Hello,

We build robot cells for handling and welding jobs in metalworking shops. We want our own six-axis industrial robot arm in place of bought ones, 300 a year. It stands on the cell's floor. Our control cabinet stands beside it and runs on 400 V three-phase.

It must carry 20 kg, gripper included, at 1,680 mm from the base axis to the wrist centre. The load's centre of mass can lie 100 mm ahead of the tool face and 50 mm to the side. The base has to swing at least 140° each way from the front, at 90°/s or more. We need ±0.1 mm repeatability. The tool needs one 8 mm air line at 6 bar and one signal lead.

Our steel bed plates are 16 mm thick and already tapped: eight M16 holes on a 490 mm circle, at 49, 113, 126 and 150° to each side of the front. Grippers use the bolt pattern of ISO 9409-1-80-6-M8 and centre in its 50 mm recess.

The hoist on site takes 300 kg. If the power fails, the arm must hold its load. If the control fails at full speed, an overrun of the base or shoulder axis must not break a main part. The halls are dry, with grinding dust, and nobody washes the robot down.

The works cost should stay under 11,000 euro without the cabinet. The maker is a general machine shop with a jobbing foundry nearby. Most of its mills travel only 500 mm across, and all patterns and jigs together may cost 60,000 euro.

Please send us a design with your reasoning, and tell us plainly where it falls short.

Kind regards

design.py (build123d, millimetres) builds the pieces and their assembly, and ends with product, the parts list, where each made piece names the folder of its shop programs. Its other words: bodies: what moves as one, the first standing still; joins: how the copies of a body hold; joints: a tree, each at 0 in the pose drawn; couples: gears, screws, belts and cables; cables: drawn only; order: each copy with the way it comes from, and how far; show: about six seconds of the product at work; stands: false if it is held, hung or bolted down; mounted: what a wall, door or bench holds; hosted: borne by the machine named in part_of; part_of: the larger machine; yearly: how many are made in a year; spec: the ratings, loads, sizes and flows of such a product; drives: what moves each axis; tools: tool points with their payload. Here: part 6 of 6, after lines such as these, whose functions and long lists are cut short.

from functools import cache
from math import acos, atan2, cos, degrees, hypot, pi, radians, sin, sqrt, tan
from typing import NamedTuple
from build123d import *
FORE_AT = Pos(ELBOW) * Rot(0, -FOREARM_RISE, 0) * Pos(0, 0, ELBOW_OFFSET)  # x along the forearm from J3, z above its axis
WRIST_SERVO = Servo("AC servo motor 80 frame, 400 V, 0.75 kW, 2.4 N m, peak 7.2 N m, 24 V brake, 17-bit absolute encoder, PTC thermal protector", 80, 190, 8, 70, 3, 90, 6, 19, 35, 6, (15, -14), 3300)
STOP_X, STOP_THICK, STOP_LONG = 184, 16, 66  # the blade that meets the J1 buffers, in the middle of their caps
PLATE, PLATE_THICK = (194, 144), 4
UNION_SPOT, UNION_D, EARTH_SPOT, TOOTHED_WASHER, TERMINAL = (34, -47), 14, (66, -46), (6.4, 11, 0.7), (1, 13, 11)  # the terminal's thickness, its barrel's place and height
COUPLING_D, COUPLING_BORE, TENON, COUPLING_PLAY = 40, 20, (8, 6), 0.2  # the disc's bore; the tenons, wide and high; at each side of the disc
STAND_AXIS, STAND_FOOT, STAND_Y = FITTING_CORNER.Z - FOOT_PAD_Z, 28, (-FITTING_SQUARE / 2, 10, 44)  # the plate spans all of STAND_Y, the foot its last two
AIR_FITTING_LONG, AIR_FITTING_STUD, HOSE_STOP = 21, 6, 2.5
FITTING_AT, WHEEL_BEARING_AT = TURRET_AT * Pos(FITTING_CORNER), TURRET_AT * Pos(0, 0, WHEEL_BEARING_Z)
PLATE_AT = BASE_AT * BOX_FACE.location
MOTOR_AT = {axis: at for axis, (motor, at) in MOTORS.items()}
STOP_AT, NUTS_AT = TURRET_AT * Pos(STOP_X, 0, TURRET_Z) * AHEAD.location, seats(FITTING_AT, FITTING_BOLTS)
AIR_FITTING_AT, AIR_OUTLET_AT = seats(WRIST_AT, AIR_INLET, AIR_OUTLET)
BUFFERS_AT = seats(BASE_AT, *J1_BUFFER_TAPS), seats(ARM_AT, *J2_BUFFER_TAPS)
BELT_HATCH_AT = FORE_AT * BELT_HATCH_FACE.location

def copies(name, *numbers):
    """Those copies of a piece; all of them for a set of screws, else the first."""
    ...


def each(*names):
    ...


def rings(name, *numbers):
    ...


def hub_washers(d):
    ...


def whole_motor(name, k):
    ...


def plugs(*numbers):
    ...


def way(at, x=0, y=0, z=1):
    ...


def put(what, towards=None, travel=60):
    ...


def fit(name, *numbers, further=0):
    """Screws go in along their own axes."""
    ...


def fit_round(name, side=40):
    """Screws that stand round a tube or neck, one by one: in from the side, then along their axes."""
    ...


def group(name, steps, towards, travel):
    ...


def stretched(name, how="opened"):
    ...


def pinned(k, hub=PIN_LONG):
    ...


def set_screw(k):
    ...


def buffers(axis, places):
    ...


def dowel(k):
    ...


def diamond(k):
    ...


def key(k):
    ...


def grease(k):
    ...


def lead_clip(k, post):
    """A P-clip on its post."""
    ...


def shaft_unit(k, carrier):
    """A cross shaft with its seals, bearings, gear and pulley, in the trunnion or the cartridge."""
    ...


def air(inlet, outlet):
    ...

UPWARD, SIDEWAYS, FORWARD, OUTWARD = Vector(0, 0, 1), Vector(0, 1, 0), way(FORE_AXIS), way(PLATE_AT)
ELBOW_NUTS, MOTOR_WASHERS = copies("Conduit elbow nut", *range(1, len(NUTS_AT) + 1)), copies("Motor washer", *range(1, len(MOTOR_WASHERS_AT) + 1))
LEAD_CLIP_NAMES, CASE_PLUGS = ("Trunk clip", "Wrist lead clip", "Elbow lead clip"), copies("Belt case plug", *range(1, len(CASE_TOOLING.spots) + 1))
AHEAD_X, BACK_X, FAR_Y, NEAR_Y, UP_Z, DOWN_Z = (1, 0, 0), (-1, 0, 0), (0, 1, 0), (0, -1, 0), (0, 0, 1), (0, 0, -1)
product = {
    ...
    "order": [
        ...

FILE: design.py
        *group("ring", [put("J1 ring"), grease(11), *group("cable tube", [put("Cable tube"), stretched("Cable tube O-ring"), put("Cable bush-1", -UPWARD, 15), put("Cable bush-2", UPWARD, 15)], -UPWARD, 170), fit("Cable tube screw"),
                        put("Base post", -UPWARD, 20), put("Harness clip-1", -UPWARD, 10), fit("Harness clip screw", 1)], UPWARD, 110), fit("Ring bolt"), put("Carrier O-ring", UPWARD, 140),
        put("Stop dowel", UPWARD, 20), *group("stop", [put("Stop block"), *buffers("J1", BUFFERS_AT[0])], UPWARD, 70), fit("Stop block screw"),
        *group("turret", [
            put("Turret"), put("Lip seal", -UPWARD, 100),
            *group("J1 gearing", [put(each("J1 reducer case", "J1 reducer carrier", "J1 reducer input sleeve")), stretched("J1 O-ring"), put("Centre wheel", UPWARD, 20), fit("Wheel screw"), put(rings("Wheel bearing"), UPWARD, 20)], -UPWARD, 90),
            fit("J1 case bolt"), put("Stop blade", -UPWARD, 25), fit("Stop screw", further=STOP_LONG)], UPWARD, 160), fit("J1 carrier bolt"),
        put("Turret post", -SIDEWAYS, 120), put("Harness clip-2", -SIDEWAYS, 110), fit("Harness clip screw", 2, further=90),
        *group("conduit elbow", [
            put("Conduit elbow"), put("Fitting bracket", AHEAD_X, 10), fit("Conduit elbow screw", further=STAND_FOOT),
            *[{"put": [nut], "path": [[-6, 0, 0], [0, 0, at.position.Z - FITTING_AT.position.Z]]} for nut, at in zip(ELBOW_NUTS, NUTS_AT)]], -SIDEWAYS, 130), fit("Fitting bracket screw"),
        put("Zero bracket", UPWARD, 20), fit("Zero bracket screw"), fit("Nose screw"),
        *group("J1 motor", [put(whole_motor("Main", 1)), stretched("Motor O-ring-1"), put("Pinion", -UPWARD), put("Shaft washer-1", -UPWARD, 30), fit("Shaft end screw", 1)], UPWARD, 100), fit("J1 motor bolt"),
        *group("J2 gearing", [put(each("J2 reducer case", "J2 reducer carrier", "J2 reducer input gear")), stretched("J2 O-ring")], -SIDEWAYS, 70), fit("J2 case bolt"),
        *group("J2 motor", [put(whole_motor("Shoulder", 1)), stretched("Motor O-ring-2")], SIDEWAYS, 90), fit("J2 motor bolt"), fit("J2 gear screw"), grease(1), grease(2), grease(3),
        *group("lower arm", [put("Lower arm"), put("Arm cover", SIDEWAYS, 10), fit("Arm cover screw"), put(copies("Conduit holder", 1, 2), -SIDEWAYS, 20), fit("Arm holder screw"),
                             *buffers("J2", BUFFERS_AT[1])], -SIDEWAYS, 80),
        put(hub_washers(10), -SIDEWAYS, 40), fit("J2 outer bolt"), put(hub_washers(12), -SIDEWAYS, 40), fit("J2 inner bolt"), grease(4), grease(5),
        *group("elbow", [
            put("Elbow housing"), put(copies("Plate dowel", 1, 2), -FORWARD, 20), dowel(1),
            *group("J3 gearing", [put(each("J3 reducer case", "J3 reducer carrier", "J3 reducer input gear")), stretched("J3 O-ring")], -SIDEWAYS, 70), fit("J3 case bolt"), put("Rim segment", -SIDEWAYS, 40), fit("Segment bolt"),
            grease(6), put(CASE_PLUGS, FORWARD, 14), *lead_clip(3, "Drum post"),
            *group("J3 motor", [put(whole_motor("Elbow", 1)), stretched("Motor O-ring-3")], SIDEWAYS, 260), fit("J3 motor bolt"), fit("J3 gear screw")], SIDEWAYS, 60),
        put(hub_washers(8), -SIDEWAYS, 40), fit("J3 carrier bolt"),
        *group("forearm", [
            put("Collar"), diamond(1), put(each("Size 25 reducer housing-1", "Size 25 reducer output-1", "Size 25 reducer input-1"), FORWARD, 90), fit("J4 unit screw"),
            put("Output hub", FORWARD, 20), fit("Output hub screw", further=30), put("Bearing spacer", FORWARD, 50), put(rings("Collar bearing"), FORWARD, 35),
            *group("bearing housing", [put("Bearing housing"), put("Collar seal", FORWARD, 12), grease(12), grease(13)], FORWARD, 50), fit("Bearing housing screw"), put("Seal sleeve", FORWARD, 20),
            put("Wave spring", FORWARD, 35), put("Forearm root", FORWARD, 20), fit("Root screw"), diamond(2), put("J4 pulley", -FORWARD, 20), fit("J4 pulley screw"),
            put("Forearm tube", FORWARD, 20), fit("Tube screw"),
            *group("bend shaft", [put("Bend shaft"), put("Needle bearing-1", -FORWARD, 130), put("Needle bearing-2", FORWARD, 20), put(rings("Rear bearing"), -FORWARD, 110)], FORWARD, 550),
            *group("wrist body", [put("Wrist body"), dowel(2), put(rings("Front bearing"), -FORWARD, 120), put("Front shim", -FORWARD, 100), put("Front circlip", -FORWARD, 100)], FORWARD, 140), *fit_round("Wrist screw"),
            {"put": each("Bevel spacer"), "path": [list(FORWARD * 30), list(SIDEWAYS * -100)]}, {"put": each("Key-2"), "path": [list(SIDEWAYS * 3), list(FORWARD * 29), list(SIDEWAYS * 60)]},
            {"put": each("Bend mitre gear-1"), "path": [list(FORWARD * 22), list(SIDEWAYS * -110)]}, set_screw(2),
            *group("roll rod", [put("Roll rod"), put("Roll mitre gear-3", FORWARD, 20), pinned(6)], FORWARD, 740), put("Rod shim-1", -FORWARD, 25), key(1),
            *group("J5 pulley", [put("J5 pulley"), put(rings("Rod bearing"), FORWARD, 25)], -FORWARD, 40), set_screw(1),
            put("Rod shim-2", -FORWARD, 20), put("Rod shim-3", -FORWARD, 20), put("Coupling rod hub", -FORWARD, 20), pinned(5, COUPLING_D), put("Window plug", FORWARD, 16), grease(7), grease(9), grease(10),
            put("Air fitting", way(AIR_FITTING_AT), 10), put("Air outlet plug", -way(FORE_AT), 12), put(copies("Zero pin", 1, 2), -way(FORE_AT), 10)], FORWARD, 110), *fit_round("Collar screw"),
        put("Hose clip", way(FORE_AT), 10), fit("Clip screw"), put("Holder bracket", way(FORE_AT), 100), fit("Holder bracket screw"), put("End clamp base", way(FORE_AT), 30),
        put("Cable grip", way(FORE_AT), 30), put("End clamp cap", way(FORE_AT), 30), fit("End clamp screw"),
        stretched("Elbow belt-1"), stretched("Elbow belt-2"), put("Motor plate", -FORWARD, 20), fit("Motor plate screw"), put("Coupling disc", -FORWARD, 40),
        *group("J4 motor", [put(whole_motor("Wrist", 1)), put("J4 motor pulley", FORWARD, 40), put("Shaft washer-2", FORWARD, 50), fit("Shaft end screw", 2)], -FORWARD, 90),
        *group("J5 motor", [put(whole_motor("Wrist", 2)), put("J5 motor pulley", FORWARD, 40), put("Shaft washer-3", FORWARD, 30), fit("Shaft end screw", 3)], -FORWARD, 70),
        *group("J6 motor", [put(whole_motor("Roll", 1)), put("Coupling motor hub", FORWARD, 30), fit("Coupling screw")], -FORWARD, 40), put(MOTOR_WASHERS, -FORWARD, WRIST_SERVO.length), fit("Wrist motor screw", further=WRIST_SERVO.length),
        put("Belt hatch", way(BELT_HATCH_AT), 10), fit("Belt hatch screw"), *lead_clip(1, "Belt case post-1"), *lead_clip(2, "Belt case post-2"),
        *group("hand", [
            put("Tilting housing"), put(rings("Cheek bearing"), SIDEWAYS, 20), grease(8), grease(14), dowel(3),
            *group("J6 gearing", [put(each("Size 20 reducer housing", "Size 20 reducer output", "Size 20 reducer input")), put("Roll hub", -FORWARD, 20), fit("Roll hub screw"), put("Roll mitre gear-4", -FORWARD, 20), pinned(7)], FORWARD, 60),
            fit("J6 unit screw"), put("Flange collar", FORWARD, 30), fit("Flange collar screw"),
            *group("cartridge", shaft_unit(2, "Cartridge"), SIDEWAYS, 60), fit("Cartridge screw")], FORWARD, 150),
        *group("J5 gearing", [put(each("Size 25 reducer housing-2", "Size 25 reducer output-2", "Size 25 reducer input-2")), put("Bend hub", SIDEWAYS, 20), fit("Bend hub screw"), key(3), put("Bend mitre gear-2", SIDEWAYS, 25), set_screw(3)], -SIDEWAYS, 90),
        fit("J5 unit screw"), *group("trunnion", shaft_unit(1, "Trunnion"), SIDEWAYS, 60), fit("Trunnion screw"),
        put("Bend plate", -SIDEWAYS, 20), fit("Bend plate screw"), put("Wrist cover", -SIDEWAYS, 20), fit("Wrist cover screw"), fit("Inner cover screw"),
        put("Wrist belt", SIDEWAYS, 15), put(copies("Pulley flange", 1, 2), SIDEWAYS, 10), fit("Pulley flange screw"),
        *group("idler", [put("Idler post"), put(rings("Idler bearing"), SIDEWAYS, 15), put(rings("Idler bearing", 2), SIDEWAYS, 10)], SIDEWAYS, 30), fit("Idler screw"),
        put("Belt cover", SIDEWAYS, 40), fit("Belt cover screw"),
        put("Flange hub", FORWARD, 20), fit("Flange hub screw"), put("Tool flange", FORWARD, 20), fit("Tool flange screw"), fit("Zero mark screw", 1), fit("Zero mark screw", 2),
        *[put(plugs(k), way(MOTOR_AT[f"J{k}"]), 10) for k in range(1, 7)], put("Signal coupler", way(FORE_AT), 30), *[stretched(f"Cable tie-{k}", "tied") for k in range(1, 5)],
        put("Toothed washer-3", OUTWARD, 30), put("Earth terminal-3", OUTWARD, 40), fit("Base earth screw", further=20),
        *group("connector plate", [
            put("Connector plate"), put(each("Power socket", "Encoder socket"), OUTWARD, 30), fit("Socket screw"), put("Air union", OUTWARD, 25), put("Union nut", -OUTWARD, 20), put("Toothed washer-1", -OUTWARD, 10),
            put("Earth terminal-1", -OUTWARD, 10), put("Earth terminal-2", -OUTWARD, 15), fit("Earth screw"), put("Toothed washer-2", OUTWARD, 30), put("Earth nut", OUTWARD, 30)], OUTWARD, 40), fit("Connector plate screw"),
        *group("cell", [put("Cell cover"), put(copies("Standoff", 1, 2, 3, 4), -OUTWARD, 10), put("Battery board", -OUTWARD, 10), fit("Board screw")], OUTWARD, 40), fit("Cell cover screw"),
        *fit_round("Floor bolt", 400),
    ],
    "show": [
        {"move": {"J1": -50, "J2": 75, "J3": 15, "J5": 65}, "seconds": 1.4},
        {"move": {"J2": 92, "J3": 20, "J5": 52, "J6": 90}, "seconds": 0.7},
        {"move": {"J2": 55, "J3": 30, "J5": 80}, "seconds": 0.7},
        {"move": {"J1": 50, "J4": 70, "J5": -70, "J6": -180}, "seconds": 1.4},
        {"move": {"J2": 85, "J3": 55, "J4": -70, "J5": 60}, "seconds": 1.0},
        {"move": {"J1": 0, "J2": 0, "J3": 0, "J4": 0, "J5": 0, "J6": 0}, "seconds": 1.2},
    ],
    "stands": False,
    "mounted": each("Base", "Floor bolt"),
    "part_of": "robot cell",
    "spec": {"grams": 230000, "volts": 400, "mates": [["Tool flange-1", "PCD 80"]],
             # One air line: the hose among the cables joins these two passages, and the wrist's outlet is plugged until a tool is fitted
             "flows": [air(PLATE_AT * Pos(*UNION_SPOT, PLATE_THICK + 12), PLATE_AT * Pos(*UNION_SPOT, PLATE_THICK - 15)),
                       air(AIR_FITTING_AT * Pos(0, 0, AIR_FITTING_LONG - 3), AIR_OUTLET_AT * Pos(0, 0, -10))]},
}
